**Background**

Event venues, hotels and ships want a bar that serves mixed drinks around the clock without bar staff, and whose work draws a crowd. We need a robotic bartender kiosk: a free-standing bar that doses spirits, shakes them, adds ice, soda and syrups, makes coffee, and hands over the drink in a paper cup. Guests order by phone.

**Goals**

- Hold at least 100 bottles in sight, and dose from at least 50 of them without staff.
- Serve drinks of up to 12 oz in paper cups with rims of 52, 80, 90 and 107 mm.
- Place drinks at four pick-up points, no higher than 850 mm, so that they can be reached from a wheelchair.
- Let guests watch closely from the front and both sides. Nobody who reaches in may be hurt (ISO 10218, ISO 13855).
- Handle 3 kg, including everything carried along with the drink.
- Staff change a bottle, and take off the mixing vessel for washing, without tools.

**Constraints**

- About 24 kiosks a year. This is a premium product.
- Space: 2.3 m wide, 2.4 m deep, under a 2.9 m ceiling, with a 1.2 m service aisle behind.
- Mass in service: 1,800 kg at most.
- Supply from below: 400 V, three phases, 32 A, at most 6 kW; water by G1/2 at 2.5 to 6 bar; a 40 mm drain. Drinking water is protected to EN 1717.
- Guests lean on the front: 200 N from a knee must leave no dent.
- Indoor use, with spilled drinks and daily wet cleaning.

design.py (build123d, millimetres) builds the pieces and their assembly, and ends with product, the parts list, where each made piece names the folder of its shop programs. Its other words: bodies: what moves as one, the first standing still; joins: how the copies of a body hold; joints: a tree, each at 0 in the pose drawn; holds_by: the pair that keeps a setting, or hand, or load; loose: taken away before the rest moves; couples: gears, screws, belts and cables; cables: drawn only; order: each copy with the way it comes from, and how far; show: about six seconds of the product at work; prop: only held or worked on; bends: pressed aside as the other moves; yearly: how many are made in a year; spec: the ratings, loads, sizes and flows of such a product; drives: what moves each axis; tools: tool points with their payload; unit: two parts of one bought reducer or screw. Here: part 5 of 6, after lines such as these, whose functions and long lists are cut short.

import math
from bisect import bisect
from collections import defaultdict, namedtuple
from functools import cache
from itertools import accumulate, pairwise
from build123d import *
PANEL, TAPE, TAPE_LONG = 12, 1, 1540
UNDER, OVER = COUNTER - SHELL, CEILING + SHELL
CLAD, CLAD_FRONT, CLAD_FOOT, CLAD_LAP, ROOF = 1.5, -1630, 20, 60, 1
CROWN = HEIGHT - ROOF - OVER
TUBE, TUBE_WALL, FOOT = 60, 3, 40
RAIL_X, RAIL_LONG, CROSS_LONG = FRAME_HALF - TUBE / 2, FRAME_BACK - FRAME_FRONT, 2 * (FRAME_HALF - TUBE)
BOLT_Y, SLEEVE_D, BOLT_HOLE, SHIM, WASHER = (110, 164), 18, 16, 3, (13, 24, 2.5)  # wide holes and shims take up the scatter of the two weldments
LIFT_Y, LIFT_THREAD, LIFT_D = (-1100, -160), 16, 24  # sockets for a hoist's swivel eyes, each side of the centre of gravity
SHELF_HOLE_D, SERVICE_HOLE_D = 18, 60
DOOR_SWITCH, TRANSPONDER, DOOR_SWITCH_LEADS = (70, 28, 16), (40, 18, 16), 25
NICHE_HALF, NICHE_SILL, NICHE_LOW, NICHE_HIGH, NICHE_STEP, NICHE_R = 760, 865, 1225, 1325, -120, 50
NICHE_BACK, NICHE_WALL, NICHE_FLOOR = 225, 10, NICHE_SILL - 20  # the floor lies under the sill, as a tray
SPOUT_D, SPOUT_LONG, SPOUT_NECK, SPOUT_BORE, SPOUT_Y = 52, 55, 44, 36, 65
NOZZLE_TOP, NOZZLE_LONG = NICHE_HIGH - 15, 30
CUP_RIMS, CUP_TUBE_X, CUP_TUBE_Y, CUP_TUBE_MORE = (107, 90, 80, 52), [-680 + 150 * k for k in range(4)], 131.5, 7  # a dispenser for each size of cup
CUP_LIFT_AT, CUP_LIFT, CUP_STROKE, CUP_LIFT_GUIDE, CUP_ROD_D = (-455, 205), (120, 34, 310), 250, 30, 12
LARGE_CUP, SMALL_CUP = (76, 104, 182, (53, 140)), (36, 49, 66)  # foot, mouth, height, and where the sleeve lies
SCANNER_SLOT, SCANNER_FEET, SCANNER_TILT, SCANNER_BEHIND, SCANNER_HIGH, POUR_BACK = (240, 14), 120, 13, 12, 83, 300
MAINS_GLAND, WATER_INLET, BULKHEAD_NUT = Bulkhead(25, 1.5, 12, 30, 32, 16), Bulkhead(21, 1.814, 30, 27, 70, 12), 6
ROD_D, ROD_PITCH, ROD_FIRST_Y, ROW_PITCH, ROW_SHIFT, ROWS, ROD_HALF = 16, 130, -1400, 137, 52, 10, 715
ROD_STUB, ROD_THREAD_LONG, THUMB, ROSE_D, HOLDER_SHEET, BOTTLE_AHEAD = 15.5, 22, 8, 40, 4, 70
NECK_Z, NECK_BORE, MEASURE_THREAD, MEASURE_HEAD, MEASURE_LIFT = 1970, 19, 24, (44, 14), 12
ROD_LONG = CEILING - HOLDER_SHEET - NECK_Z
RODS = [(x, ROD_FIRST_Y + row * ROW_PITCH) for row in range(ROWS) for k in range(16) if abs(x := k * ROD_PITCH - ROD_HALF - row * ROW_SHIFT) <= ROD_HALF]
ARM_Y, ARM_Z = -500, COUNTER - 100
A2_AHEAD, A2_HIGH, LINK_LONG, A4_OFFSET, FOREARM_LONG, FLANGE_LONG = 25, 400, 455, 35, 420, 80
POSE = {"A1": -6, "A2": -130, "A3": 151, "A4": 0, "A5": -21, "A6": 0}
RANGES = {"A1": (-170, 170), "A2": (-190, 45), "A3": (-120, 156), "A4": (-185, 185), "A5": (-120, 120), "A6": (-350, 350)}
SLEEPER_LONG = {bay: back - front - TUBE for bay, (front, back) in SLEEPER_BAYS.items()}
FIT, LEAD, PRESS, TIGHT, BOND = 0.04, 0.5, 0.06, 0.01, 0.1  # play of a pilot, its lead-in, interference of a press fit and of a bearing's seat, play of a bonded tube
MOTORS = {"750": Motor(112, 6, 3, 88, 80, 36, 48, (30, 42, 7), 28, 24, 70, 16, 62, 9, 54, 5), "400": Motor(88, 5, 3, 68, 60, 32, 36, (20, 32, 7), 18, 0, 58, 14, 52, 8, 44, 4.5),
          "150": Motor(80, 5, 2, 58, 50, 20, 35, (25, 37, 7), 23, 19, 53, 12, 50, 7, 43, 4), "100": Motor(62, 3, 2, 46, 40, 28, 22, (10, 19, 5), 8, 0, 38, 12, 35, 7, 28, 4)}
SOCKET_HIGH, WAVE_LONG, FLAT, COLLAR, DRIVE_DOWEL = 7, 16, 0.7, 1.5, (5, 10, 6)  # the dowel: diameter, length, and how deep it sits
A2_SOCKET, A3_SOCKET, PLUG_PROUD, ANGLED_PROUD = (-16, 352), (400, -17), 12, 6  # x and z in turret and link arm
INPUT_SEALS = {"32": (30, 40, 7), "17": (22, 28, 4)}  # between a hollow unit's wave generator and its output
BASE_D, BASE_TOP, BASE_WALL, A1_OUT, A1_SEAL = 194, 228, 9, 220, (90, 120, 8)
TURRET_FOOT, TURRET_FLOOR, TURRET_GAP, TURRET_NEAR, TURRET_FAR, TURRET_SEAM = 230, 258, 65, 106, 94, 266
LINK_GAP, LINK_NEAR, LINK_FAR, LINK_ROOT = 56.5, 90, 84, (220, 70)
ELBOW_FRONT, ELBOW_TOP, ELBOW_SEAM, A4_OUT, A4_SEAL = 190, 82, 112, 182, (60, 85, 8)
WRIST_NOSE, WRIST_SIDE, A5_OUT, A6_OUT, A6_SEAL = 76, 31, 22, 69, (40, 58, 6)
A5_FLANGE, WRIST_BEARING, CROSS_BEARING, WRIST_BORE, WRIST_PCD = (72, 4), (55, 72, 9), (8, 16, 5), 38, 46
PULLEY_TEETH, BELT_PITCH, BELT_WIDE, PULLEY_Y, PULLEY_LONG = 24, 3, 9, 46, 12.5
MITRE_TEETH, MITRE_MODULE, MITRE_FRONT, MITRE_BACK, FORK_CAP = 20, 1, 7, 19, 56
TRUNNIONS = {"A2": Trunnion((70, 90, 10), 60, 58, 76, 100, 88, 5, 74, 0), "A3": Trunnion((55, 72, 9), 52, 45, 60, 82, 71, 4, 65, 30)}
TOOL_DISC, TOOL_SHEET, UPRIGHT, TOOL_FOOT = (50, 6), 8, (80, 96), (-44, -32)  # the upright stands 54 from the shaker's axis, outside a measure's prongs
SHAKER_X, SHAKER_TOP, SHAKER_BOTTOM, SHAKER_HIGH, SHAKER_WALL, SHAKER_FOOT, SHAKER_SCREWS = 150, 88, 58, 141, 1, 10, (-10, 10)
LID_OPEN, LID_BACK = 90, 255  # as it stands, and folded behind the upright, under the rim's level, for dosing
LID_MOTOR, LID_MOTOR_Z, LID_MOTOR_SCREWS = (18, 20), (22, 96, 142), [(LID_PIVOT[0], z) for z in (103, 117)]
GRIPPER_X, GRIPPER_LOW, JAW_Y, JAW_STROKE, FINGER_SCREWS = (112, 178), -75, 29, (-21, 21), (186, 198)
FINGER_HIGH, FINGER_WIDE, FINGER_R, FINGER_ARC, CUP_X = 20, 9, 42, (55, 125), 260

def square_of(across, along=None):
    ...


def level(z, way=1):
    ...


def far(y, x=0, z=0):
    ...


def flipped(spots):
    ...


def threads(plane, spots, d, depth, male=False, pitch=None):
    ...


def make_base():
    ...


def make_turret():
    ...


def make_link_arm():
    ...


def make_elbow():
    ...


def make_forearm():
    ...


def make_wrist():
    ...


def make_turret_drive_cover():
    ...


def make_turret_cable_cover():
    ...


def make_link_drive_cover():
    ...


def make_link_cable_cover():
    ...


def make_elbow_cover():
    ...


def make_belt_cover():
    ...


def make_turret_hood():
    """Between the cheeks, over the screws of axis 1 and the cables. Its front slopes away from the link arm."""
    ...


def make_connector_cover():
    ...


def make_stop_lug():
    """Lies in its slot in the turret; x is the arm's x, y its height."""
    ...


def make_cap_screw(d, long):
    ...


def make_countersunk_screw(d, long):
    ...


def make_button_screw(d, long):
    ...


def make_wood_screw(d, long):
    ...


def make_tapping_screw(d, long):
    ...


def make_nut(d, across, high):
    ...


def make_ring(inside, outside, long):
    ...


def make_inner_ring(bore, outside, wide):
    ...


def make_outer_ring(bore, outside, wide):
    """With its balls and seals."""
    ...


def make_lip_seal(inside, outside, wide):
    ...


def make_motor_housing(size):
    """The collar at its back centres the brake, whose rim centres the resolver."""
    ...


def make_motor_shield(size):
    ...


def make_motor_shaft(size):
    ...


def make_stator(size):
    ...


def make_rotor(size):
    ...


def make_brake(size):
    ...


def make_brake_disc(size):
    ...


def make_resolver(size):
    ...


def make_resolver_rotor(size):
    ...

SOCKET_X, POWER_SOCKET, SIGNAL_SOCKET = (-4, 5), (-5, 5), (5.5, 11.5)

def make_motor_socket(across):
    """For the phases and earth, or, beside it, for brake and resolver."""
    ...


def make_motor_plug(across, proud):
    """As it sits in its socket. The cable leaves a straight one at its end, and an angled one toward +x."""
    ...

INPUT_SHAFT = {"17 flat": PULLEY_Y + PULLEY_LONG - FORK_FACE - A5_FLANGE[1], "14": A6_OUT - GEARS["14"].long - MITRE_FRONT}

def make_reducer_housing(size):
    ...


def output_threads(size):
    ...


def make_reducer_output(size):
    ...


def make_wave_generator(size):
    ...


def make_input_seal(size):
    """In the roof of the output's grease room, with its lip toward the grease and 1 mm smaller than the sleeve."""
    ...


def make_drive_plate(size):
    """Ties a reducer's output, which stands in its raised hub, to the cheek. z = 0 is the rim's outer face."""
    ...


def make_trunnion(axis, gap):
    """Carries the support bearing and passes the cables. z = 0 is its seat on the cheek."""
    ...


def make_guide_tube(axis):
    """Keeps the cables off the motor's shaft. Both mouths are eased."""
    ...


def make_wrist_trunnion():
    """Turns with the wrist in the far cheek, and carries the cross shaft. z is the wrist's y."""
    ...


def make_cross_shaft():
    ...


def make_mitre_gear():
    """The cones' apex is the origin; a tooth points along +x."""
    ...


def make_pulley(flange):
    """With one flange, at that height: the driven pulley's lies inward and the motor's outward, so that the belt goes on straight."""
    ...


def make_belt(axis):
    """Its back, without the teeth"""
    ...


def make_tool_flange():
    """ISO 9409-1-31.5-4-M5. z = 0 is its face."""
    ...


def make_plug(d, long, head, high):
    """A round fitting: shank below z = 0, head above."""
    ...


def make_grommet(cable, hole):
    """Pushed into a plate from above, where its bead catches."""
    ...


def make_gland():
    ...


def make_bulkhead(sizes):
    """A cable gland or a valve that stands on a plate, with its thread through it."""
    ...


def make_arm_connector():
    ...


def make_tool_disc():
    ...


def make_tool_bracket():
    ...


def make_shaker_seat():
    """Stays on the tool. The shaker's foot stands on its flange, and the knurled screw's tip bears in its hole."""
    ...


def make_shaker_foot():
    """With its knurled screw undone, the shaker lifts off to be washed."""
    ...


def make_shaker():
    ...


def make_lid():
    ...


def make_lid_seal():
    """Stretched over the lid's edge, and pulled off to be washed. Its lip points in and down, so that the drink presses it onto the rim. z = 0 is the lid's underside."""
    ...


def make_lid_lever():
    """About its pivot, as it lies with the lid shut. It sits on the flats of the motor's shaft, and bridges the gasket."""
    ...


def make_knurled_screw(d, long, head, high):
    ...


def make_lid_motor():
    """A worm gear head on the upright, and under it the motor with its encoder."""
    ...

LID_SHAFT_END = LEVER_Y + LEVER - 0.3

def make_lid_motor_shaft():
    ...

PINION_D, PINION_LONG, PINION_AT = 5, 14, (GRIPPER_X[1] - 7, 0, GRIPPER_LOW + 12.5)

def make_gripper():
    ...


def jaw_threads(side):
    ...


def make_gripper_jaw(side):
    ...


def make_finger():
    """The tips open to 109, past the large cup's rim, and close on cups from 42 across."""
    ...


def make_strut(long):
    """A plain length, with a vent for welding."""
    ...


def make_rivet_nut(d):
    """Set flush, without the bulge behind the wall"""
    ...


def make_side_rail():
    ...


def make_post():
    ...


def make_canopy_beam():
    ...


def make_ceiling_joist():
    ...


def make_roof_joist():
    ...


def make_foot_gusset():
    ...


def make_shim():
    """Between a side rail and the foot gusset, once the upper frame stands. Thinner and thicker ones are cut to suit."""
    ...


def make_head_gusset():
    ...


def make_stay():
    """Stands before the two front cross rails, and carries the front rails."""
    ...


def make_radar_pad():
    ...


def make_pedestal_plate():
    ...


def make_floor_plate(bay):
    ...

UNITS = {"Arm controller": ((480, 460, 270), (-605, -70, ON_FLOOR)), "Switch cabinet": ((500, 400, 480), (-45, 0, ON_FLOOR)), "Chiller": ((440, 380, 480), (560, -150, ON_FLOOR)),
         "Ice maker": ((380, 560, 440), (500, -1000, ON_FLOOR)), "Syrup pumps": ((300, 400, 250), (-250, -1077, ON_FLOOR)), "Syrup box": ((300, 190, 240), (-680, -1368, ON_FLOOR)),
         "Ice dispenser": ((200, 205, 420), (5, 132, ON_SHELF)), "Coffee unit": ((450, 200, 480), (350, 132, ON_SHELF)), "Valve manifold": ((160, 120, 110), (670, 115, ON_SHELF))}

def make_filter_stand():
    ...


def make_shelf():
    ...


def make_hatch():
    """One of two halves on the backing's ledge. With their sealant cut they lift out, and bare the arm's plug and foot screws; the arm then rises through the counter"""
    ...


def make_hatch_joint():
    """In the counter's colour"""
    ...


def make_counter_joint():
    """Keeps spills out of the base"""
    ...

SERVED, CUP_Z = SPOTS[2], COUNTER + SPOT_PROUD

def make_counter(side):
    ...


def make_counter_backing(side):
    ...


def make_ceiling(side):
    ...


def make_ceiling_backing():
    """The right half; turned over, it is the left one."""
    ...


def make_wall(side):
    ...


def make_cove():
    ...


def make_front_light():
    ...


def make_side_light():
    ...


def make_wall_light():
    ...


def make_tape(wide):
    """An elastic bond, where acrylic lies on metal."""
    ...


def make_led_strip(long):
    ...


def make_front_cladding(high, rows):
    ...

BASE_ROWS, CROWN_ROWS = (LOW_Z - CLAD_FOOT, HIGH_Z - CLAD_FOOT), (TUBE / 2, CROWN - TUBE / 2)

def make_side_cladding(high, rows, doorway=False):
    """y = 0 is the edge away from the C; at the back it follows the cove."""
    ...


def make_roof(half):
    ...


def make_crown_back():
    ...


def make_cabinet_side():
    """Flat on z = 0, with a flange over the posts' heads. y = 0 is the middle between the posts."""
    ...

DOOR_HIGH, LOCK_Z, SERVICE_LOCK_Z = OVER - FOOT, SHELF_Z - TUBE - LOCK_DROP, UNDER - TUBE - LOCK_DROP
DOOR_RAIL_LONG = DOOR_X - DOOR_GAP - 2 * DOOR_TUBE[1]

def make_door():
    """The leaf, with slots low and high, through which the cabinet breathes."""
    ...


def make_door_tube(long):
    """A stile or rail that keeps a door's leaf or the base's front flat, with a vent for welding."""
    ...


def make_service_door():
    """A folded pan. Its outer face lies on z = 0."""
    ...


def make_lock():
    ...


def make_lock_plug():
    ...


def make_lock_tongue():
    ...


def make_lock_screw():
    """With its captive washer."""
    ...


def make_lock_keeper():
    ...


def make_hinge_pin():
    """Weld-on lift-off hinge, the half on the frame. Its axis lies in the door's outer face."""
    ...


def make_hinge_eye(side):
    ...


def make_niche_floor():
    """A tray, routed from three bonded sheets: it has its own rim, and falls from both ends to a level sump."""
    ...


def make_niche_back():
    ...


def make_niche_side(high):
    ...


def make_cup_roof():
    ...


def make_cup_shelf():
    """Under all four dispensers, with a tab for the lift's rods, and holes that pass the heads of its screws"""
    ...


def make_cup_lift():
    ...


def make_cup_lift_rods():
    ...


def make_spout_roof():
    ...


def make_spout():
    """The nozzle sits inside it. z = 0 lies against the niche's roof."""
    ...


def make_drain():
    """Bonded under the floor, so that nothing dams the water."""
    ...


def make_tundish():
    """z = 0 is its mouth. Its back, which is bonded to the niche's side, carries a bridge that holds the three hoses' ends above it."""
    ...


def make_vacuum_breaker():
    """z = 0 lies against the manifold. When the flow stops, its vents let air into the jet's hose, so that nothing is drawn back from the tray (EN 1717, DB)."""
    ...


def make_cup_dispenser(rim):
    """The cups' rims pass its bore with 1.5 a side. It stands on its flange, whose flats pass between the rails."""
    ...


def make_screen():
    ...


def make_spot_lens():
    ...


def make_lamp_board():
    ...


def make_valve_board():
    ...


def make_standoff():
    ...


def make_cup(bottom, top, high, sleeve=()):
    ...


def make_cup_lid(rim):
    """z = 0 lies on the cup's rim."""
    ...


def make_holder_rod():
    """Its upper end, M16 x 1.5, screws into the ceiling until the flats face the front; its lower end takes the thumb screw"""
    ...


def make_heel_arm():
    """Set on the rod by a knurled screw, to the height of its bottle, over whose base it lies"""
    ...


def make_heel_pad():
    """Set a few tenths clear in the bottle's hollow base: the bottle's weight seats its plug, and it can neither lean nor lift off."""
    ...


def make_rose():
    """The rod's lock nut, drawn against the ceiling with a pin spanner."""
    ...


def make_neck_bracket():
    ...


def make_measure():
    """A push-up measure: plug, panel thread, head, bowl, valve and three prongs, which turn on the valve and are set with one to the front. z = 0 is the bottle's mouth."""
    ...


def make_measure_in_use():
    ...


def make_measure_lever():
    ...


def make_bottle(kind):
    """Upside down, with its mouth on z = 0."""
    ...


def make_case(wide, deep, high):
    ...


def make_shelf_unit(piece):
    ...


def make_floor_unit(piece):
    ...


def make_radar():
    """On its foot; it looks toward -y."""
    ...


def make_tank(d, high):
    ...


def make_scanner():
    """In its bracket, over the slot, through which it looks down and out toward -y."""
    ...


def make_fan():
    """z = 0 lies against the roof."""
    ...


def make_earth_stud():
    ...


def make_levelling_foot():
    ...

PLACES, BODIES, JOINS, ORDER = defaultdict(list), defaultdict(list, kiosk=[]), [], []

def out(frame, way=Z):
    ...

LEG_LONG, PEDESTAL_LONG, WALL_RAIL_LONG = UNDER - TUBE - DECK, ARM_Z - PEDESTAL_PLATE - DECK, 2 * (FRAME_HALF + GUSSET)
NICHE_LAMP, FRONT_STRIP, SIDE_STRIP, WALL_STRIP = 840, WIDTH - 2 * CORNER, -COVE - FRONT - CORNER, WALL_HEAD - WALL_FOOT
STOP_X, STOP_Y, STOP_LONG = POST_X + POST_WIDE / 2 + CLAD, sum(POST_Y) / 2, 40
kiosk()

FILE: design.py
# A drink: the fingers draw a cup back to the pouring place; with the lid folded back the rim lifts a measure's prongs; the lid shuts, the arm shakes, pours, and carries the cup out to its spot.
AXES = tuple(POSE)
UNDER_BOTTLE, AT_PRONGS, DOSING = (-53.66, 25.8, -76.9, 0, 51.1, 0), (-53.66, 29.17, -86.12, 0, 56.95, 0), (-53.66, 30.35, -89.18, 0, 58.83, 0)
SHAKES = ((-64, 30, -20, 25, -35, -45), (-64, 38, -14, -25, 5, 45))
LID_SHUT, CUP_GRIP, GRIP_Z, POUR_Z, POUR_ASIDE, POUR_ROLL, CLEAR_OF_CUP, CARRY_STEPS = LID_OPEN, 7.7, 867, 1008, 7.6, 105, 110, 6
TO_CUP = Vector(SERVED) - (0, ARM_Y)


def level_tool(back, z=GRIP_Z, aside=0, roll=0):
    """The axes with the tool level, its flange at z, and the fingers so far short of the cup's spot."""
    reach, rise = TO_CUP.length - back - CUP_X - FLANGE_LONG - A2_AHEAD, z - ARM_Z - A2_HIGH
    span, forearm = math.hypot(reach, rise), math.hypot(FOREARM_LONG, A4_OFFSET)
    corner = lambda a, b, facing: math.degrees(math.acos((a * a + b * b - facing * facing) / (2 * a * b)))
    a2 = -math.degrees(math.atan2(rise, reach)) - corner(LINK_LONG, span, forearm)
    a3 = 180 - corner(LINK_LONG, forearm, span) + math.degrees(math.atan2(A4_OFFSET, FOREARM_LONG))
    return [round(angle - POSE[axis], 2) for axis, angle in zip(AXES, (math.degrees(math.atan2(TO_CUP.Y, TO_CUP.X)) + aside, a2, a3, 0, -a2 - a3, roll))]


def move(angles, seconds, **more):
    return {"move": {**dict(zip(AXES, angles)), **{name.replace("_", " "): value for name, value in more.items()}}, "seconds": seconds}


def carry(start, end):
    """Takes the cup between two places, given as how far they lie behind its spot, and lets it go."""
    stages = [start + (end - start) * (k + 1) / CARRY_STEPS for k in range(CARRY_STEPS)]
    return [move(level_tool(start), 0.25), move(level_tool(start), 0.27, left_finger=CUP_GRIP), *({**move(level_tool(back), 0.08, cup=back), "steady": True} for back in stages),
            move(level_tool(end), 0.27, left_finger=JAW_STROKE[1]), move(level_tool(end + CLEAR_OF_CUP), 0.2)]


ABOVE_CUP = level_tool(POUR_BACK + CLEAR_OF_CUP, POUR_Z)
OVER_CUP, POURING = (level_tool(POUR_BACK + SHAKER_X - CUP_X + 5, POUR_Z, POUR_ASIDE, roll) for roll in (0, POUR_ROLL))
SHOW = [move(level_tool(CLEAR_OF_CUP), 0.7, left_finger=JAW_STROKE[1]), *carry(0, POUR_BACK), move(ABOVE_CUP, 0.2),
        move(UNDER_BOTTLE, 0.95, lid=LID_OPEN - LID_BACK, cup_lift=CUP_STROKE), move(AT_PRONGS, 0.2), move(DOSING, 0.2, measure=MEASURE_LIFT), move(AT_PRONGS, 0.2, measure=0), move(UNDER_BOTTLE, 0.15),
        move(SHAKES[0], 1.45, lid=LID_SHUT, cup_lift=0), *(move(SHAKES[k % 2], 0.25) for k in (1, 2, 3)), move(OVER_CUP, 0.7, lid=0), move(POURING, 0.5),
        move(ABOVE_CUP, 0.35), move(level_tool(POUR_BACK + CLEAR_OF_CUP), 0.2), *carry(POUR_BACK, 0), move((0,) * len(AXES), 0.7, left_finger=0)]


def copies(name, piece):
    return [place * piece for place in PLACES[name]]


if __name__ == "__main__":
    assembly = Compound(children=[
        *copies("Side rail", make_side_rail()),  # Side rail
        *copies("Cross rail", make_strut(CROSS_LONG)),  # Cross rail
        *copies("Front sleeper", make_strut(SLEEPER_LONG["Front"])),  # Front sleeper
        *copies("Middle sleeper", make_strut(SLEEPER_LONG["Middle"])),  # Middle sleeper
        *copies("Rear sleeper", make_strut(SLEEPER_LONG["Rear"])),  # Rear sleeper
        *copies("Leg", make_strut(LEG_LONG)),  # Leg
        *copies("Pedestal leg", make_strut(PEDESTAL_LONG)),  # Pedestal leg
        *copies("Wall rail", make_strut(WALL_RAIL_LONG)),  # Wall rail
        *copies("Post", make_post()),  # Post
        *copies("Canopy beam", make_canopy_beam()),  # Canopy beam
        *copies("Ceiling joist", make_ceiling_joist()),  # Ceiling joist
        *copies("Roof joist", make_roof_joist()),  # Roof joist
        *copies("Foot gusset", make_foot_gusset()),  # Foot gusset
        *copies("Shim", make_shim()),  # Shim
        *copies("Head gusset", make_head_gusset()),  # Head gusset
        *copies("Pedestal plate", make_pedestal_plate()),  # Pedestal plate
        *copies("Stay", make_stay()),  # Stay
        *copies("Front rail", make_door_tube(TAPE_LONG)),  # Front rail
        *copies("Filter stand", make_filter_stand()),  # Filter stand
        *copies("Radar pad", make_radar_pad()),  # Radar pad
        *copies("Front floor plate", make_floor_plate(0)),  # Front floor plate
        *copies("Rear floor plate", make_floor_plate(1)),  # Rear floor plate
        *copies("Shelf", make_shelf()),  # Shelf
        *copies("Left counter", make_counter(-1)),  # Left counter
        *copies("Left counter backing", make_counter_backing(-1)),  # Left counter backing
        *copies("Left wall", make_wall(-1)),  # Left wall
        *copies("Left ceiling", make_ceiling(-1)),  # Left ceiling
        *copies("Right counter", make_counter(1)),  # Right counter
        *copies("Right counter backing", make_counter_backing(1)),  # Right counter backing
        *copies("Hatch", make_hatch()),  # Hatch
        *copies("Right wall", make_wall(1)),  # Right wall
        *copies("Right ceiling", make_ceiling(1)),  # Right ceiling
        *copies("Ceiling backing", make_ceiling_backing()),  # Ceiling backing
        *copies("Cove", make_cove()),  # Cove
        *copies("Front light", make_front_light()),  # Front light
        *copies("Side light", make_side_light()),  # Side light
        *copies("Wall light", make_wall_light()),  # Wall light
        *copies("Spot lens", make_spot_lens()),  # Spot lens

        *copies("Base front", make_front_cladding(UNDER - CLAD_FOOT, BASE_ROWS)),  # Base front
        *copies("Crown front", make_front_cladding(CROWN, CROWN_ROWS)),  # Crown front
        *copies("Base left side", make_side_cladding(UNDER - CLAD_FOOT, BASE_ROWS, True)),  # Base left side
        *copies("Base right side", make_side_cladding(UNDER - CLAD_FOOT, BASE_ROWS)),  # Base right side
        *copies("Crown side", make_side_cladding(CROWN, CROWN_ROWS)),  # Crown side
        *copies("Front roof", make_roof(0)),  # Front roof
        *copies("Rear roof", make_roof(1)),  # Rear roof
        *copies("Crown back", make_crown_back()),  # Crown back
        *copies("Cabinet side", make_cabinet_side()),  # Cabinet side
        *copies("Door", make_door()),  # Door
        *copies("Door stile", make_door_tube(DOOR_HIGH)),  # Door stile
        *copies("Door rail", make_door_tube(DOOR_RAIL_LONG)),  # Door rail
        *copies("Service door", make_service_door()),  # Service door
        *copies("Lock keeper", make_lock_keeper()),  # Lock keeper
        *copies("Niche floor", make_niche_floor()),  # Niche floor
        *copies("Niche back", make_niche_back()),  # Niche back
        *copies("Niche low side", make_niche_side(NICHE_LOW - NICHE_SILL)),  # Niche low side
        *copies("Niche high side", make_niche_side(NICHE_HIGH - NICHE_SILL)),  # Niche high side
        *copies("Niche step", make_niche_side(NICHE_HIGH - NICHE_LOW - NICHE_WALL)),  # Niche step
        *copies("Cup roof", make_cup_roof()),  # Cup roof
        *copies("Cup shelf", make_cup_shelf()),  # Cup shelf
        *copies("Spout roof", make_spout_roof()),  # Spout roof
        *copies("Spout", make_spout()),  # Spout
        *copies("Holder rod", make_holder_rod()),  # Holder rod
        *copies("Rose", make_rose()),  # Rose
        *copies("Neck bracket", make_neck_bracket()),  # Neck bracket
        *copies("Heel arm", make_heel_arm()),  # Heel arm
        *copies("Lamp board", make_lamp_board()),  # Lamp board
        *copies("Valve board", make_valve_board()),  # Valve board
        *copies("Base", make_base()),  # Base
        *copies("Turret", make_turret()),  # Turret
        *copies("Link arm", make_link_arm()),  # Link arm
        *copies("Elbow", make_elbow()),  # Elbow
        *copies("Forearm", make_forearm()),  # Forearm
        *copies("Wrist", make_wrist()),  # Wrist
        *copies("Turret drive cover", make_turret_drive_cover()),  # Turret drive cover
        *copies("Turret cable cover", make_turret_cable_cover()),  # Turret cable cover
        *copies("Link drive cover", make_link_drive_cover()),  # Link drive cover
        *copies("Link cable cover", make_link_cable_cover()),  # Link cable cover
        *copies("Elbow cover", make_elbow_cover()),  # Elbow cover
        *copies("Belt cover", make_belt_cover()),  # Belt cover
        *copies("Turret hood", make_turret_hood()),  # Turret hood
        *copies("Connector cover", make_connector_cover()),  # Connector cover
        *copies("Stop lug", make_stop_lug()),  # Stop lug
        *copies("Motor housing 750", make_motor_housing("750")),  # Motor housing 750
        *copies("Motor shield 750", make_motor_shield("750")),  # Motor shield 750
        *copies("Motor shaft 750", make_motor_shaft("750")),  # Motor shaft 750
        *copies("Stator 750", make_stator("750")),  # Stator 750
        *copies("Rotor 750", make_rotor("750")),  # Rotor 750
        *copies("Brake 750", make_brake("750")),  # Brake 750
        *copies("Brake disc 750", make_brake_disc("750")),  # Brake disc 750
        *copies("Resolver 750", make_resolver("750")),  # Resolver 750
        *copies("Resolver rotor 750", make_resolver_rotor("750")),  # Resolver rotor 750
        *copies("Motor housing 400", make_motor_housing("400")),  # Motor housing 400
        *copies("Motor shield 400", make_motor_shield("400")),  # Motor shield 400
        *copies("Motor shaft 400", make_motor_shaft("400")),  # Motor shaft 400
        *copies("Stator 400", make_stator("400")),  # Stator 400
        *copies("Rotor 400", make_rotor("400")),  # Rotor 400
        *copies("Brake 400", make_brake("400")),  # Brake 400
        *copies("Brake disc 400", make_brake_disc("400")),  # Brake disc 400
        *copies("Resolver 400", make_resolver("400")),  # Resolver 400
        *copies("Resolver rotor 400", make_resolver_rotor("400")),  # Resolver rotor 400
        *copies("Motor housing 150", make_motor_housing("150")),  # Motor housing 150
        *copies("Motor shield 150", make_motor_shield("150")),  # Motor shield 150
        *copies("Motor shaft 150", make_motor_shaft("150")),  # Motor shaft 150
        *copies("Stator 150", make_stator("150")),  # Stator 150
        *copies("Rotor 150", make_rotor("150")),  # Rotor 150
        *copies("Brake 150", make_brake("150")),  # Brake 150
        *copies("Brake disc 150", make_brake_disc("150")),  # Brake disc 150
        *copies("Resolver 150", make_resolver("150")),  # Resolver 150
        *copies("Resolver rotor 150", make_resolver_rotor("150")),  # Resolver rotor 150
        *copies("Motor housing 100", make_motor_housing("100")),  # Motor housing 100
        *copies("Motor shield 100", make_motor_shield("100")),  # Motor shield 100
        *copies("Motor shaft 100", make_motor_shaft("100")),  # Motor shaft 100
        *copies("Stator 100", make_stator("100")),  # Stator 100
        *copies("Rotor 100", make_rotor("100")),  # Rotor 100
        *copies("Brake 100", make_brake("100")),  # Brake 100
        *copies("Brake disc 100", make_brake_disc("100")),  # Brake disc 100
        *copies("Resolver 100", make_resolver("100")),  # Resolver 100
        *copies("Resolver rotor 100", make_resolver_rotor("100")),  # Resolver rotor 100
        *copies("A1 reducer housing", make_reducer_housing("32")),  # A1 reducer housing
        *copies("A1 reducer output", make_reducer_output("32")),  # A1 reducer output
        *copies("A1 wave generator", make_wave_generator("32")),  # A1 wave generator
        *copies("A1 input seal", make_input_seal("32")),  # A1 input seal
        *copies("A2 reducer housing", make_reducer_housing("32")),  # A2 reducer housing
        *copies("A2 reducer output", make_reducer_output("32")),  # A2 reducer output
        *copies("A2 wave generator", make_wave_generator("32")),  # A2 wave generator
        *copies("A2 input seal", make_input_seal("32")),  # A2 input seal
        *copies("A3 reducer housing", make_reducer_housing("25")),  # A3 reducer housing
        *copies("A3 reducer output", make_reducer_output("25")),  # A3 reducer output
        *copies("A3 wave generator", make_wave_generator("25")),  # A3 wave generator
        *copies("A4 reducer housing", make_reducer_housing("17")),  # A4 reducer housing
        *copies("A4 reducer output", make_reducer_output("17")),  # A4 reducer output
        *copies("A4 wave generator", make_wave_generator("17")),  # A4 wave generator
        *copies("A4 input seal", make_input_seal("17")),  # A4 input seal
        *copies("A5 reducer housing", make_reducer_housing("17 flat")),  # A5 reducer housing
        *copies("A5 reducer output", make_reducer_output("17 flat")),  # A5 reducer output
        *copies("A5 wave generator", make_wave_generator("17 flat")),  # A5 wave generator
        *copies("A6 reducer housing", make_reducer_housing("14")),  # A6 reducer housing
        *copies("A6 reducer output", make_reducer_output("14")),  # A6 reducer output
        *copies("A6 wave generator", make_wave_generator("14")),  # A6 wave generator
        *copies("Bearing 688 inner ring", make_inner_ring(*CROSS_BEARING)),  # Bearing 688 inner ring
        *copies("Bearing 688 outer ring", make_outer_ring(*CROSS_BEARING)),  # Bearing 688 outer ring
        *copies("Bearing 6800 inner ring", make_inner_ring(*MOTORS["100"].bearing)),  # Bearing 6800 inner ring
        *copies("Bearing 6800 outer ring", make_outer_ring(*MOTORS["100"].bearing)),  # Bearing 6800 outer ring
        *copies("Bearing 6804 inner ring", make_inner_ring(*MOTORS["400"].bearing)),  # Bearing 6804 inner ring
        *copies("Bearing 6804 outer ring", make_outer_ring(*MOTORS["400"].bearing)),  # Bearing 6804 outer ring
        *copies("Bearing 6805 inner ring", make_inner_ring(*MOTORS["150"].bearing)),  # Bearing 6805 inner ring
        *copies("Bearing 6805 outer ring", make_outer_ring(*MOTORS["150"].bearing)),  # Bearing 6805 outer ring
        *copies("Bearing 6806 inner ring", make_inner_ring(*MOTORS["750"].bearing)),  # Bearing 6806 inner ring
        *copies("Bearing 6806 outer ring", make_outer_ring(*MOTORS["750"].bearing)),  # Bearing 6806 outer ring
        *copies("Bearing 6811 inner ring", make_inner_ring(*WRIST_BEARING)),  # Bearing 6811 inner ring
        *copies("Bearing 6811 outer ring", make_outer_ring(*WRIST_BEARING)),  # Bearing 6811 outer ring
        *copies("Bearing 6814 inner ring", make_inner_ring(*TRUNNIONS["A2"].bearing)),  # Bearing 6814 inner ring
        *copies("Bearing 6814 outer ring", make_outer_ring(*TRUNNIONS["A2"].bearing)),  # Bearing 6814 outer ring
        *copies("A2 drive plate", make_drive_plate("32")),  # A2 drive plate
        *copies("A3 drive plate", make_drive_plate("25")),  # A3 drive plate
        *copies("A2 trunnion", make_trunnion("A2", TURRET_GAP)),  # A2 trunnion
        *copies("A3 trunnion", make_trunnion("A3", LINK_GAP)),  # A3 trunnion
        *copies("A1 guide tube", make_guide_tube("A1")),  # A1 guide tube
        *copies("A4 guide tube", make_guide_tube("A4")),  # A4 guide tube
        *copies("Wrist trunnion", make_wrist_trunnion()),  # Wrist trunnion
        *copies("Cross shaft", make_cross_shaft()),  # Cross shaft
        *copies("Tool flange", make_tool_flange()),  # Tool flange
        *copies("Tool disc", make_tool_disc()),  # Tool disc
        *copies("Tool bracket", make_tool_bracket()),  # Tool bracket
        *copies("Shaker seat", make_shaker_seat()),  # Shaker seat
        *copies("Shaker foot", make_shaker_foot()),  # Shaker foot
        *copies("Lid", make_lid()),  # Lid
        *copies("Lid lever", make_lid_lever()),  # Lid lever
        *copies("Shaker", make_shaker()),  # Shaker
        *copies("Lid seal", make_lid_seal()),  # Lid seal
        *copies("Finger", make_finger()),  # Finger
        *copies("Motor socket", make_motor_socket(POWER_SOCKET)),  # Motor socket
        *copies("Signal socket", make_motor_socket(SIGNAL_SOCKET)),  # Signal socket
        *copies("Motor plug", make_motor_plug(POWER_SOCKET, PLUG_PROUD)),  # Motor plug
        *copies("Signal plug", make_motor_plug(SIGNAL_SOCKET, PLUG_PROUD)),  # Signal plug
        *copies("Angled motor plug", make_motor_plug(POWER_SOCKET, ANGLED_PROUD)),  # Angled motor plug
        *copies("Angled signal plug", make_motor_plug(SIGNAL_SOCKET, ANGLED_PROUD)),  # Angled signal plug
        *copies("Mitre gear", make_mitre_gear()),  # Mitre gear
        *copies("Pulley", make_pulley(0.5)),  # Pulley
        *copies("Motor pulley", make_pulley(PULLEY_LONG - 1)),  # Motor pulley
        *copies("A5 belt", make_belt("A5")),  # A5 belt
        *copies("A6 belt", make_belt("A6")),  # A6 belt
        *copies("A1 seal", make_lip_seal(*A1_SEAL)),  # A1 seal
        *copies("A4 seal", make_lip_seal(*A4_SEAL)),  # A4 seal
        *copies("A6 seal", make_lip_seal(*A6_SEAL)),  # A6 seal
        *copies("Fork plug", make_ring(0, FORK_CAP, 8)),  # Fork plug
        *copies("Vent plug", make_plug(12, 5, 20, 8)),  # Vent plug
        *copies("Stop buffer", make_plug(10, 12, 25, 55)),  # Stop buffer
        *copies("Tool cable gland", make_gland()),  # Tool cable gland
        *copies("Arm connector", make_arm_connector()),  # Arm connector
        *copies("Knurled screw", make_knurled_screw(4, 16, 16, 3.5)),  # Knurled screw
        *copies("Lid motor", make_lid_motor()),  # Lid motor
        *copies("Lid motor shaft", make_lid_motor_shaft()),  # Lid motor shaft
        *copies("Gripper", make_gripper()),  # Gripper
        *copies("Gripper pinion", make_ring(0, PINION_D, PINION_LONG)),  # Gripper pinion
        *copies("Left jaw", make_gripper_jaw(1)),  # Left jaw
        *copies("Right jaw", make_gripper_jaw(-1)),  # Right jaw
        *copies("Dowel 5x10", make_ring(0, *DRIVE_DOWEL[:2])),  # Dowel 5x10
        *copies("Dowel 8x18", make_ring(0, 8, 18)),  # Dowel 8x18
        *copies("Mains gland", make_bulkhead(MAINS_GLAND)),  # Mains gland
        *copies("Mains gland nut", make_nut(MAINS_GLAND.d, MAINS_GLAND.across, BULKHEAD_NUT)),  # Mains gland nut
        *copies("Water inlet", make_bulkhead(WATER_INLET)),  # Water inlet
        *copies("Water inlet nut", make_nut(WATER_INLET.d, WATER_INLET.across, BULKHEAD_NUT)),  # Water inlet nut
        *copies("Waste grommet", make_grommet(40, SERVICE_HOLE_D)),  # Waste grommet
        *copies("Shelf grommet", make_grommet(8, SHELF_HOLE_D)),  # Shelf grommet
        *copies("Wide tape", make_tape(38)),  # Wide tape
        *copies("Narrow tape", make_tape(PANEL)),  # Narrow tape
        *copies("Nozzle", make_ring(6, SPOUT_BORE - 2 * BOND, NOZZLE_LONG)),  # Nozzle
        *copies("Threaded sleeve", make_ring(12, SLEEVE_D - 2 * BOND, TUBE)),  # Threaded sleeve
        *copies("Lifting socket", make_ring(LIFT_THREAD, LIFT_D - 2 * BOND, TUBE)),  # Lifting socket
        *copies("Blanking screw", make_plug(LIFT_THREAD, 10, 26, 2)),  # Blanking screw
        *copies("Rivet nut M5", make_rivet_nut(5)),  # Rivet nut M5
        *copies("Rivet nut M6", make_rivet_nut(6)),  # Rivet nut M6
        *copies("Thumb screw", make_knurled_screw(THUMB, 16, 30, 6)),  # Thumb screw
        *copies("Heel pad", make_heel_pad()),  # Heel pad
        *copies("Fan", make_fan()),  # Fan
        *copies("Earth stud", make_earth_stud()),  # Earth stud
        *copies("Cylinder stand", make_ring(144, 150, 80)),  # Cylinder stand
        *copies("Counter joint", make_counter_joint()),  # Counter joint
        *copies("Hatch joint", make_hatch_joint()),  # Hatch joint
        *copies("Weld nut M12", make_nut(12, 19, 10)),  # Weld nut M12
        *copies("Levelling foot", make_levelling_foot()),  # Levelling foot
        *copies("Hinge pin", make_hinge_pin()),  # Hinge pin
        *copies("Left hinge eye", make_hinge_eye(-1)),  # Left hinge eye
        *copies("Right hinge eye", make_hinge_eye(1)),  # Right hinge eye
        *copies("Lock", make_lock()),  # Lock
        *copies("Lock plug", make_lock_plug()),  # Lock plug
        *copies("Lock nut", make_nut(22, 27, 5)),  # Lock nut
        *copies("Lock tongue", make_lock_tongue()),  # Lock tongue
        *copies("Lock screw", make_lock_screw()),  # Lock screw
        *copies("Door catch", make_case(60, 32, 16)),  # Door catch
        *copies("Door switch", make_case(*DOOR_SWITCH)),  # Door switch
        *copies("Door transponder", make_case(*TRANSPONDER)),  # Door transponder
        *copies("Safety scanner", make_scanner()),  # Safety scanner
        *copies("Safety radar", make_radar()),  # Safety radar
        *copies("Stop button", make_plug(22, STOP_LONG, 40, 14)),  # Stop button
        *copies("Reset button", make_plug(22, STOP_LONG, 30, 10)),  # Reset button
        *copies("Loading switch", make_plug(22, STOP_LONG, 30, 14)),  # Loading switch
        *copies("Stop button nut", make_nut(22, 28, 6)),  # Stop button nut
        *copies("Standoff", make_standoff()),  # Standoff
        *copies("Screen", make_screen()),  # Screen
        *copies("Front LED strip", make_led_strip(FRONT_STRIP)),  # Front LED strip
        *copies("Side LED strip", make_led_strip(SIDE_STRIP)),  # Side LED strip
        *copies("Wall LED strip", make_led_strip(WALL_STRIP)),  # Wall LED strip
        *copies("Niche lamp", make_led_strip(NICHE_LAMP)),  # Niche lamp
        *copies("Drain", make_drain()),  # Drain
        *copies("Rinse jet", make_plug(20.6, 30, 60, 14)),  # Rinse jet
        *copies("Vacuum breaker", make_vacuum_breaker()),  # Vacuum breaker
        *copies("Tundish", make_tundish()),  # Tundish
        *copies("Cup lift", make_cup_lift()),  # Cup lift
        *copies("Cup lift rods", make_cup_lift_rods()),  # Cup lift rods
        *copies("Cup dispenser 107", make_cup_dispenser(CUP_RIMS[0])),  # Cup dispenser 107
        *copies("Cup dispenser 90", make_cup_dispenser(CUP_RIMS[1])),  # Cup dispenser 90
        *copies("Cup dispenser 80", make_cup_dispenser(CUP_RIMS[2])),  # Cup dispenser 80
        *copies("Cup dispenser 52", make_cup_dispenser(CUP_RIMS[3])),  # Cup dispenser 52
        *copies("Arm controller", make_floor_unit("Arm controller")),  # Arm controller
        *copies("Switch cabinet", make_floor_unit("Switch cabinet")),  # Switch cabinet
        *copies("Chiller", make_floor_unit("Chiller")),  # Chiller
        *copies("Ice maker", make_floor_unit("Ice maker")),  # Ice maker
        *copies("Syrup pumps", make_floor_unit("Syrup pumps")),  # Syrup pumps
        *copies("Ice dispenser", make_shelf_unit("Ice dispenser")),  # Ice dispenser
        *copies("Coffee unit", make_shelf_unit("Coffee unit")),  # Coffee unit
        *copies("Valve manifold", make_shelf_unit("Valve manifold")),  # Valve manifold
        *copies("Syrup box", make_case(*UNITS["Syrup box"][0])),  # Syrup box
        *copies("Water filter", make_tank(120, 400)),  # Water filter
        *copies("Gas cylinder", make_tank(140, 450)),  # Gas cylinder
        *copies("Measure", make_measure()),  # Measure
        *copies("Measure in use", make_measure_in_use()),  # Measure in use
        *copies("Measure lever", make_measure_lever()),  # Measure lever
        *copies("Vodka bottle", make_bottle("Vodka")),  # Vodka bottle
        *copies("Rum bottle", make_bottle("Rum")),  # Rum bottle
        *copies("Whisky bottle", make_bottle("Whisky")),  # Whisky bottle
        *copies("Bitter bottle", make_bottle("Bitter")),  # Bitter bottle
        *copies("Bourbon bottle", make_bottle("Bourbon")),  # Bourbon bottle
        *copies("Gin bottle", make_bottle("Gin")),  # Gin bottle
        *copies("Black gin bottle", make_bottle("Black gin")),  # Black gin bottle
        *copies("Tequila bottle", make_bottle("Tequila")),  # Tequila bottle
        *copies("Vermouth bottle", make_bottle("Vermouth")),  # Vermouth bottle
        *copies("Wine bottle", make_bottle("Wine")),  # Wine bottle
        *copies("Large cup", make_cup(*LARGE_CUP)),  # Large cup
        *copies("Small cup", make_cup(*SMALL_CUP)),  # Small cup
        *copies("Cup lid", make_cup_lid(CUP_RIMS[3])),  # Cup lid
        *copies("Button screw M5x12", make_button_screw(5, 12)),  # Button screw M5x12
        *copies("Cap screw M3x6", make_cap_screw(3, 6)),  # Cap screw M3x6
        *copies("Cap screw M3x10", make_cap_screw(3, 10)),  # Cap screw M3x10
        *copies("Cap screw M3x12", make_cap_screw(3, 12)),  # Cap screw M3x12
        *copies("Cap screw M3x16", make_cap_screw(3, 16)),  # Cap screw M3x16
        *copies("Cap screw M3x25", make_cap_screw(3, 25)),  # Cap screw M3x25
        *copies("Cap screw M3x30", make_cap_screw(3, 30)),  # Cap screw M3x30
        *copies("Cap screw M4x12", make_cap_screw(4, 12)),  # Cap screw M4x12
        *copies("Cap screw M4x20", make_cap_screw(4, 20)),  # Cap screw M4x20
        *copies("Cap screw M4x30", make_cap_screw(4, 30)),  # Cap screw M4x30
        *copies("Cap screw M4x45", make_cap_screw(4, 45)),  # Cap screw M4x45
        *copies("Cap screw M5x12", make_cap_screw(5, 12)),  # Cap screw M5x12
        *copies("Cap screw M5x20", make_cap_screw(5, 20)),  # Cap screw M5x20
        *copies("Cap screw M5x30", make_cap_screw(5, 30)),  # Cap screw M5x30
        *copies("Cap screw M5x50", make_cap_screw(5, 50)),  # Cap screw M5x50
        *copies("Cap screw M6x16", make_cap_screw(6, 16)),  # Cap screw M6x16
        *copies("Cap screw M6x60", make_cap_screw(6, 60)),  # Cap screw M6x60
        *copies("Cap screw M8x20", make_cap_screw(8, 20)),  # Cap screw M8x20
        *copies("Cap screw M8x50", make_cap_screw(8, 50)),  # Cap screw M8x50
        *copies("Cap screw M10x35", make_cap_screw(10, 35)),  # Cap screw M10x35
        *copies("Cap screw M12x40", make_cap_screw(12, 40)),  # Cap screw M12x40
        *copies("Countersunk screw M5x20", make_countersunk_screw(5, 20)),  # Countersunk screw M5x20
        *copies("Countersunk screw M6x35", make_countersunk_screw(6, 35)),  # Countersunk screw M6x35
        *copies("Washer M12", make_ring(*WASHER)),  # Washer M12
        *copies("Stainless screw M3x12, thread lock", make_cap_screw(3, 12)),  # Stainless screw M3x12, thread lock
        *copies("Stainless countersunk screw M3x12, thread lock", make_countersunk_screw(3, 12)),  # Stainless countersunk screw M3x12, thread lock
        *copies("Stainless screw M3x25, thread lock", make_cap_screw(3, 25)),  # Stainless screw M3x25, thread lock
        *copies("Stainless screw M4x40, thread lock", make_cap_screw(4, 40)),  # Stainless screw M4x40, thread lock
        *copies("Stainless screw M5x12, thread lock", make_cap_screw(5, 12)),  # Stainless screw M5x12, thread lock
        *copies("Tapping screw 2.9x9.5", make_tapping_screw(2.9, 9.5)),  # Tapping screw 2.9x9.5
        *copies("Wood screw 4x16", make_wood_screw(4, 16)),  # Wood screw 4x16
    ])

# ---------------------------------------------------------------- the product
def hinge(name, link, moves, frame, axis, **words):
    return {"name": name, "type": "hinge", "on": link, "moves": moves, "at": frame.position, "axis": out(frame, axis), **words}


def arm_axis(name, link, moves, frame, axis):
    return hinge(name, link, moves, frame, axis, range=[end - POSE[name] for end in RANGES[name]])


def bearing_pieces(size, grams):
    return {f"Bearing {size} {ring} ring": {"bought": f"BEARING {size}" if len(size) < 4 or size <= "6805" else f"sealed ball bearing {size} 2RS", "material": "bearing steel 100Cr6", "grams": grams * share} for ring, share in (("inner", 0.4), ("outer", 0.6))}


def unit(name, material, finish, **grams):
    return {piece: {"bought": name, "material": material, "finish": finish, "grams": g} for piece, g in grams.items()}


def motor_pieces(size, torque, brake, grams):
    m = MOTORS[size]
    return {**unit(f"frameless servo motor {m.stator} mm {size} W {torque} N m", "electrical steel M270-35A", "copper", **{f"Stator {size}": grams[0], f"Rotor {size}": grams[1]}),
            **unit(f"spring-applied brake 24 V {brake} N m", "steel C45", "blackened steel", **{f"Brake {size}": grams[2] * 0.9, f"Brake disc {size}": grams[2] * 0.1}),
            **unit(f"frameless resolver {m.resolver} mm", "electrical steel M270-35A", "zinc steel", **{f"Resolver {size}": grams[3] * 0.7, f"Resolver rotor {size}": grams[3] * 0.3})}


def reducer_pieces(axis, size, grams):
    pieces = unit(f"strain wave reducer unit size {size.split()[0]} {RATIOS[axis]}:1 with crossed roller bearing" + " and input shaft in two ball bearings" * (size in INPUT_SHAFT) + " and sealed hollow input" * (size in INPUT_SEALS), "alloy steel 42CrMo4", "steel",
                  **{f"{axis} reducer housing": 0.5 * grams, f"{axis} reducer output": 0.42 * grams, f"{axis} wave generator": 0.08 * grams})
    pieces[f"{axis} reducer output"]["threads"] = threads(*output_threads(size))
    if size in INPUT_SEALS:
        pieces[f"{axis} input seal"] = {**pieces[f"{axis} wave generator"], "material": "rubber FKM", "finish": "black rubber", "grams": 5}
    return pieces


def bulkhead_pieces(piece, sizes, name, nut, grams):
    brass = {"material": "brass CW617N", "finish": "chrome"}
    return {piece: {"bought": name, **brass, "grams": grams, "threads": threads(level(0), [(0, 0)], sizes.d, sizes.long, male=True, pitch=sizes.pitch)},
            f"{piece} nut": {"bought": nut, **brass, "grams": 14, "threads": threads(level(BULKHEAD_NUT), [(0, 0)], sizes.d, BULKHEAD_NUT, pitch=sizes.pitch)}}


CUP_LIFT_NAME = "twin-rod electric actuator 24 V 25 W, 60 N, stroke 250, with encoder and holding brake"
RATIOS = {"A1": 80, "A2": 100, "A3": 80, "A4": 80, "A5": 80, "A6": 50}
RATINGS = {"A1": (130, 300, 360), "A2": (165, 350, 300), "A3": (70, 160, 360), "A4": (26, 35, 380), "A5": (17, 35, 390), "A6": (7, 20, 615)}  # rated and peak N m, degrees a second
INPUTS = {**{axis: f"{axis} rotor" for axis in ("A1", "A2", "A3", "A4")}, "A5": "A5 input", "A6": "A6 input"}

product = {
    "name": "Robotic bartender kiosk",
    "yearly": 24,
    "pieces": {
        "Side rail": {"folder": "side_rail", "material": "mild steel S235", "finish": "#3a2a1e paint"},
        "Cross rail": {"folder": "cross_rail", "material": "mild steel S235", "finish": "#3a2a1e paint"},
        "Front sleeper": {"folder": "front_sleeper", "material": "mild steel S235", "finish": "#3a2a1e paint"},
        "Middle sleeper": {"folder": "middle_sleeper", "material": "mild steel S235", "finish": "#3a2a1e paint"},
        "Rear sleeper": {"folder": "rear_sleeper", "material": "mild steel S235", "finish": "#3a2a1e paint"},
        "Leg": {"folder": "leg", "material": "mild steel S235", "finish": "#3a2a1e paint"},
        "Pedestal leg": {"folder": "pedestal_leg", "material": "mild steel S235", "finish": "#3a2a1e paint"},
        "Wall rail": {"folder": "wall_rail", "material": "mild steel S235", "finish": "#3a2a1e paint"},
        "Post": {"folder": "post", "material": "mild steel S235", "finish": "#3a2a1e paint"},
        "Canopy beam": {"folder": "canopy_beam", "material": "mild steel S235", "finish": "#3a2a1e paint"},
        "Ceiling joist": {"folder": "ceiling_joist", "material": "mild steel S235", "finish": "#3a2a1e paint"},
        "Roof joist": {"folder": "roof_joist", "material": "mild steel S235", "finish": "#3a2a1e paint"},
        "Foot gusset": {"folder": "foot_gusset", "material": "mild steel S235", "finish": "#3a2a1e paint"},
        "Shim": {"folder": "shim", "material": "galvanised steel DX51D", "finish": "zinc steel"},
        "Head gusset": {"folder": "head_gusset", "material": "mild steel S235", "finish": "#3a2a1e paint"},
        "Pedestal plate": {"folder": "pedestal_plate", "material": "mild steel S235", "finish": "#3a2a1e paint"},
        "Stay": {"folder": "stay", "material": "mild steel S235", "finish": "#3a2a1e paint"},
        "Front rail": {"folder": "front_rail", "material": "mild steel S235", "finish": "#3a2a1e paint"},
        "Filter stand": {"folder": "filter_stand", "material": "mild steel S235", "finish": "#3a2a1e paint"},
        "Radar pad": {"folder": "radar_pad", "material": "mild steel S235", "finish": "#3a2a1e paint"},
        "Front floor plate": {"folder": "front_floor_plate", "material": "mild steel S235", "finish": "#3a2a1e paint"},
        "Rear floor plate": {"folder": "rear_floor_plate", "material": "mild steel S235", "finish": "#3a2a1e paint"},
        "Shelf": {"folder": "shelf", "material": "mild steel S235", "finish": "#3a2a1e paint"},
        "Left counter": {"folder": "left_counter", "material": "acrylic", "finish": "#6f6a62 plastic"},
        "Left counter backing": {"folder": "left_counter_backing", "material": "plywood", "finish": "plywood"},
        "Left wall": {"folder": "left_wall", "material": "acrylic", "finish": "#85857d plastic"},
        "Left ceiling": {"folder": "left_ceiling", "material": "aluminium 5052-H32", "finish": "#5d564f paint", "threads": threads(level(0, -1), flipped([rod for rod in RODS if rod[0] < 0]), ROD_D, PANEL)},
        "Right counter": {"folder": "right_counter", "material": "acrylic", "finish": "#6f6a62 plastic"},
        "Right counter backing": {"folder": "right_counter_backing", "material": "plywood", "finish": "plywood"},
        "Hatch": {"folder": "hatch", "material": "acrylic", "finish": "#6f6a62 plastic"},
        "Right wall": {"folder": "right_wall", "material": "acrylic", "finish": "#85857d plastic"},
        "Right ceiling": {"folder": "right_ceiling", "material": "aluminium 5052-H32", "finish": "#5d564f paint", "threads": threads(level(0, -1), flipped([rod for rod in RODS if rod[0] > 0]), ROD_D, PANEL)},
        "Ceiling backing": {"folder": "ceiling_backing", "material": "plywood", "finish": "plywood"},
        "Cove": {"folder": "cove", "material": "acrylic", "finish": "#85857d plastic"},
        "Front light": {"folder": "front_light", "material": "acrylic", "finish": "#ff9a3c plastic"},
        "Side light": {"folder": "side_light", "material": "acrylic", "finish": "#ff9a3c plastic"},
        "Wall light": {"folder": "wall_light", "material": "acrylic", "finish": "#ff9a3c plastic"},
        "Spot lens": {"folder": "spot_lens", "material": "acrylic", "finish": "#ff9a3c plastic"},
        "Base front": {"folder": "base_front", "material": "steel DC01", "finish": "#6b4a2c paint"},
        "Crown front": {"folder": "crown_front", "material": "steel DC01", "finish": "#6b4a2c paint"},
        "Base left side": {"folder": "base_left_side", "material": "steel DC01", "finish": "#6b4a2c paint"},
        "Base right side": {"folder": "base_right_side", "material": "steel DC01", "finish": "#6b4a2c paint"},
        "Crown side": {"folder": "crown_side", "material": "steel DC01", "finish": "#6b4a2c paint"},
        "Front roof": {"folder": "front_roof", "material": "steel DC01", "finish": "#6b4a2c paint"},
        "Rear roof": {"folder": "rear_roof", "material": "steel DC01", "finish": "#6b4a2c paint"},
        "Crown back": {"folder": "crown_back", "material": "steel DC01", "finish": "#6b4a2c paint"},
        "Cabinet side": {"folder": "cabinet_side", "material": "steel DC01", "finish": "#3a2a1e paint"},
        "Door": {"folder": "door", "material": "steel DC01", "finish": "#3a2a1e paint"},
        "Door stile": {"folder": "door_stile", "material": "mild steel S235", "finish": "#3a2a1e paint"},
        "Door rail": {"folder": "door_rail", "material": "mild steel S235", "finish": "#3a2a1e paint"},
        "Service door": {"folder": "service_door", "material": "steel DC01", "finish": "#6b4a2c paint"},
        "Lock keeper": {"folder": "lock_keeper", "material": "mild steel S235", "finish": "#3a2a1e paint"},
        "Niche floor": {"folder": "niche_floor", "material": "acrylic", "finish": "#c4c4c2 plastic"},
        "Niche back": {"folder": "niche_back", "material": "acrylic", "finish": "#c4c4c2 plastic"},
        "Niche low side": {"folder": "niche_low_side", "material": "acrylic", "finish": "#c4c4c2 plastic"},
        "Niche high side": {"folder": "niche_high_side", "material": "acrylic", "finish": "#c4c4c2 plastic"},
        "Niche step": {"folder": "niche_step", "material": "acrylic", "finish": "#c4c4c2 plastic"},
        "Cup roof": {"folder": "cup_roof", "material": "acrylic", "finish": "#c4c4c2 plastic"},
        "Cup shelf": {"folder": "cup_shelf", "material": "stainless steel 304", "finish": "stainless steel"},
        "Spout roof": {"folder": "spout_roof", "material": "acrylic", "finish": "#c4c4c2 plastic"},
        "Spout": {"folder": "spout", "material": "stainless steel 304", "finish": "stainless steel"},
        "Holder rod": {"folder": "holder_rod", "material": "stainless steel 304", "finish": "stainless steel", "threads": threads(level(ROD_LONG + ROD_STUB), [(0, 0)], ROD_D, ROD_THREAD_LONG, male=True)},
        "Rose": {"folder": "rose", "material": "stainless steel 304", "finish": "stainless steel", "threads": threads(level(HOLDER_SHEET), [(0, 0)], ROD_D, HOLDER_SHEET)},
        "Neck bracket": {"folder": "neck_bracket", "material": "stainless steel 304", "finish": "stainless steel"},
        "Heel arm": {"folder": "heel_arm", "material": "aluminium 5052-H32", "finish": "aluminium"},
        "Lamp board": {"folder": "lamp_board", "material": "FR4", "finish": "white plastic"},
        "Valve board": {"folder": "valve_board", "material": "FR4", "finish": "green plastic"},
        "Base": {"folder": "base", "material": "aluminium A356", "finish": "#121214 paint"},
        "Turret": {"folder": "turret", "material": "aluminium A356", "finish": "#121214 paint"},
        "Link arm": {"folder": "link_arm", "material": "aluminium A356", "finish": "#121214 paint"},
        "Elbow": {"folder": "elbow", "material": "aluminium A356", "finish": "#121214 paint"},
        "Forearm": {"folder": "forearm", "material": "aluminium A356", "finish": "#121214 paint"},
        "Wrist": {"folder": "wrist", "material": "aluminium A356", "finish": "#121214 paint"},
        "Turret drive cover": {"folder": "turret_drive_cover", "material": "PA12", "finish": "#121214 paint"},
        "Turret cable cover": {"folder": "turret_cable_cover", "material": "PA12", "finish": "#121214 paint"},
        "Link drive cover": {"folder": "link_drive_cover", "material": "PA12", "finish": "#121214 paint"},
        "Link cable cover": {"folder": "link_cable_cover", "material": "PA12", "finish": "#121214 paint"},
        "Elbow cover": {"folder": "elbow_cover", "material": "PA12", "finish": "#121214 paint"},
        "Belt cover": {"folder": "belt_cover", "material": "PA12", "finish": "#121214 paint"},
        "Turret hood": {"folder": "turret_hood", "material": "PA12", "finish": "#121214 paint"},
        "Connector cover": {"folder": "connector_cover", "material": "PA12", "finish": "#121214 paint"},
        "Stop lug": {"folder": "stop_lug", "material": "mild steel S235", "finish": "blackened steel"},
        "Motor housing 750": {"folder": "motor_housing_750", "material": "aluminium 6061-T6", "finish": "aluminium"},
        "Motor shield 750": {"folder": "motor_shield_750", "material": "aluminium 6061-T6", "finish": "aluminium"},
        "Motor shaft 750": {"folder": "motor_shaft_750", "material": "steel C45", "finish": "steel"},
        "Motor housing 400": {"folder": "motor_housing_400", "material": "aluminium 6061-T6", "finish": "aluminium"},

        "Motor shield 400": {"folder": "motor_shield_400", "material": "aluminium 6061-T6", "finish": "aluminium"},
        "Motor shaft 400": {"folder": "motor_shaft_400", "material": "steel C45", "finish": "steel"},
        "Motor housing 150": {"folder": "motor_housing_150", "material": "aluminium 6061-T6", "finish": "aluminium"},
        "Motor shield 150": {"folder": "motor_shield_150", "material": "aluminium 6061-T6", "finish": "aluminium"},
        "Motor shaft 150": {"folder": "motor_shaft_150", "material": "steel C45", "finish": "steel"},
        "Motor housing 100": {"folder": "motor_housing_100", "material": "aluminium 6061-T6", "finish": "aluminium"},
        "Motor shield 100": {"folder": "motor_shield_100", "material": "aluminium 6061-T6", "finish": "aluminium"},
        "Motor shaft 100": {"folder": "motor_shaft_100", "material": "steel C45", "finish": "steel"},
        "A2 drive plate": {"folder": "a2_drive_plate", "material": "steel C45", "finish": "steel"},
        "A3 drive plate": {"folder": "a3_drive_plate", "material": "steel C45", "finish": "steel"},
        "A2 trunnion": {"folder": "a2_trunnion", "material": "aluminium 6061-T6", "finish": "aluminium"},
        "A3 trunnion": {"folder": "a3_trunnion", "material": "aluminium 6061-T6", "finish": "aluminium"},
        "A1 guide tube": {"folder": "a1_guide_tube", "material": "stainless steel 304", "finish": "stainless steel"},
        "A4 guide tube": {"folder": "a4_guide_tube", "material": "stainless steel 304", "finish": "stainless steel"},
        "Wrist trunnion": {"folder": "wrist_trunnion", "material": "aluminium 6061-T6", "finish": "aluminium"},
        "Cross shaft": {"folder": "cross_shaft", "material": "steel C45", "finish": "steel"},
        "Tool flange": {"folder": "tool_flange", "material": "stainless steel 304", "finish": "stainless steel"},
        "Tool disc": {"folder": "tool_disc", "material": "stainless steel 304", "finish": "stainless steel"},
        "Tool bracket": {"folder": "tool_bracket", "material": "stainless steel 304", "finish": "stainless steel"},
        "Shaker seat": {"folder": "shaker_seat", "material": "stainless steel 304", "finish": "stainless steel"},
        "Shaker foot": {"folder": "shaker_foot", "material": "stainless steel 304", "finish": "stainless steel"},
        "Lid": {"folder": "lid", "material": "stainless steel 304", "finish": "stainless steel"},
        "Lid lever": {"folder": "lid_lever", "material": "stainless steel 304", "finish": "stainless steel"},
        "Shaker": {"folder": "shaker", "material": "stainless steel 304", "finish": "#e4e4e2 stainless steel"},
        "Lid seal": {"bought": "food-grade silicone gasket 50 Shore A, U-section with a free lip, for a 90 mm lid", "material": "silicone", "finish": "black rubber", "grams": 9},
        "Finger": {"folder": "finger", "material": "acetal (POM)", "finish": "#55584a plastic"},
        "Motor socket": {"bought": "keyed power socket, 4 poles at 4.2 mm, 600 V 9 A", "material": "PBT-GF30 V0", "finish": "black plastic", "grams": 3},
        "Signal socket": {"bought": "keyed signal socket, 8 poles at 2 mm, 50 V 2 A", "material": "PBT-GF30 V0", "finish": "black plastic", "grams": 1},
        "Motor plug": {"bought": "keyed power plug with latch, 4 crimp contacts at 4.2 mm, 600 V 9 A", "material": "PA6", "finish": "white plastic", "grams": 3},
        "Signal plug": {"bought": "keyed signal plug with latch, 8 crimp contacts at 2 mm, 50 V 2 A", "material": "PA6", "finish": "white plastic", "grams": 1},
        "Angled motor plug": {"bought": "keyed angled power plug with latch, 4 crimp contacts at 4.2 mm, 600 V 5 A", "material": "PA6", "finish": "white plastic", "grams": 2},
        "Angled signal plug": {"bought": "keyed angled signal plug with latch, 8 crimp contacts at 2 mm, 50 V 2 A", "material": "PA6", "finish": "white plastic", "grams": 1},
        "Mitre gear": {"bought": "mitre gear module 1, 20 teeth, hardened", "material": "steel C45", "finish": "blackened steel", "grams": 17},
        "Pulley": {"bought": "timing pulley HTD 3M, 24 teeth, one flange on the hub's side", "material": "aluminium 6061-T6", "finish": "aluminium", "grams": 12},
        "Motor pulley": {"bought": "timing pulley HTD 3M, 24 teeth, one flange on the free side", "material": "aluminium 6061-T6", "finish": "aluminium", "grams": 12},
        "A5 belt": {"bought": "toothed belt HTD 270-3M-9", "material": "rubber CR", "finish": "black rubber", "grams": 7},
        "A6 belt": {"bought": "toothed belt HTD 384-3M-9", "material": "rubber CR", "finish": "black rubber", "grams": 7},
        "A1 seal": {"bought": "shaft seal 90 x 120 x 8", "material": "rubber NBR", "finish": "black rubber", "grams": 60},
        "A4 seal": {"bought": "shaft seal 60 x 85 x 8", "material": "rubber NBR", "finish": "black rubber", "grams": 35},
        "A6 seal": {"bought": "shaft seal 40 x 58 x 6", "material": "rubber NBR", "finish": "black rubber", "grams": 15},
        "Fork plug": {"bought": "sealing cap 56 x 8", "material": "rubber NBR", "finish": "black rubber", "grams": 20},
        "Vent plug": {"bought": "push-in breather vent 12 mm", "material": "PA6", "finish": "black plastic", "grams": 4},
        "Stop buffer": {"bought": "steel stop pin 25 x 55 with polyurethane jacket, M10 stud", "material": "steel C45", "finish": "black rubber", "grams": 150, "threads": threads(level(0), [(0, 0)], 10, 12, male=True)},
        "Tool cable gland": {"bought": "cable gland M8", "material": "brass C360", "finish": "blackened steel", "grams": 6, "threads": threads(level(0), [(0, 0)], 8, 6, male=True)},
        "Arm connector": {"bought": "keyed modular connector 400 V 16 A, panel socket with plug", "material": "aluminium A380", "finish": "grey paint", "grams": 260, "threads": threads(level(8), square_of(44), 4, 8)},
        "Knurled screw": {"bought": "knurled thumb screw DIN 653 M4x16 A1 with locking patch", "material": "stainless steel 304", "finish": "stainless steel", "grams": 7, "threads": threads(level(0), [(0, 0)], 4, 16, male=True)},
        "Lid motor": {"bought": "worm gear motor 24 V 10 W, 1 N m at 30 rpm, with encoder", "material": "aluminium 6061-T6", "finish": "black paint", "grams": 120, "threads": threads(far(-TOOL_SHEET / 2), flipped(LID_MOTOR_SCREWS), 3, 8)},
        "Lid motor shaft": {"bought": "worm gear motor 24 V 10 W, 1 N m at 30 rpm, with encoder", "material": "stainless steel 304", "finish": "stainless steel", "grams": 18, "threads": threads(level(LID_SHAFT_END), [(0, 0)], 4, 18)},
        "Gripper": {"bought": "electric servo gripper 24 V 40 N, rack and pinion, with encoder and cup photocell", "material": "aluminium 6061-T6", "finish": "aluminium", "grams": 230},
        "Gripper pinion": {"bought": "electric servo gripper 24 V 40 N, rack and pinion, with encoder and cup photocell", "material": "steel C45", "finish": "steel", "grams": 2},
        "Left jaw": {"bought": "electric servo gripper 24 V 40 N, rack and pinion, with encoder and cup photocell", "material": "aluminium 6061-T6", "finish": "aluminium", "grams": 15, "threads": threads(*jaw_threads(1))},
        "Right jaw": {"bought": "electric servo gripper 24 V 40 N, rack and pinion, with encoder and cup photocell", "material": "aluminium 6061-T6", "finish": "aluminium", "grams": 15, "threads": threads(*jaw_threads(-1))},
        "Dowel 5x10": {"bought": "ISO2338 5x10"},
        "Dowel 8x18": {"bought": "ISO2338 8x18"},
        **bulkhead_pieces("Mains gland", MAINS_GLAND, "cable gland M25x1.5 for 13 to 18 mm, with strain relief", "lock nut M25x1.5", 65),
        **bulkhead_pieces("Water inlet", WATER_INLET, "double check valve G1/2 for drinking water, EN 1717 ED, with bulkhead thread", "back nut G1/2", 220),
        "Waste grommet": {"bought": "grommet 60 mm for 40 mm", "material": "rubber EPDM", "finish": "black rubber", "grams": 30},
        "Shelf grommet": {"bought": "grommet 18 mm for 8 mm", "material": "rubber EPDM", "finish": "black rubber", "grams": 3},
        "Wide tape": {"bought": "double-sided foam tape 38 x 1", "material": "foam", "finish": "grey rubber", "grams": 42},
        "Narrow tape": {"bought": "double-sided foam tape 12 x 1", "material": "foam", "finish": "grey rubber", "grams": 13},
        "Nozzle": {"bought": "drink nozzle 36 mm with 8 mm push-in fitting", "material": "stainless steel 304", "finish": "stainless steel", "grams": 90},
        "Threaded sleeve": {"bought": "round weld-in coupling nut M12 x 60", "material": "mild steel S235", "finish": "#3a2a1e paint", "grams": 65, "threads": threads(level(0, -1), [(0, 0)], 12, TUBE)},
        "Lifting socket": {"bought": "round weld-in coupling nut M16 x 60", "material": "mild steel S235", "finish": "#3a2a1e paint", "grams": 115, "threads": threads(level(TUBE), [(0, 0)], LIFT_THREAD, TUBE, pitch=2)},
        "Blanking screw": {"bought": "blanking screw M16 x 10 with flat head", "material": "PA6", "finish": "black plastic", "grams": 3, "threads": threads(level(0), [(0, 0)], LIFT_THREAD, 10, male=True, pitch=2)},
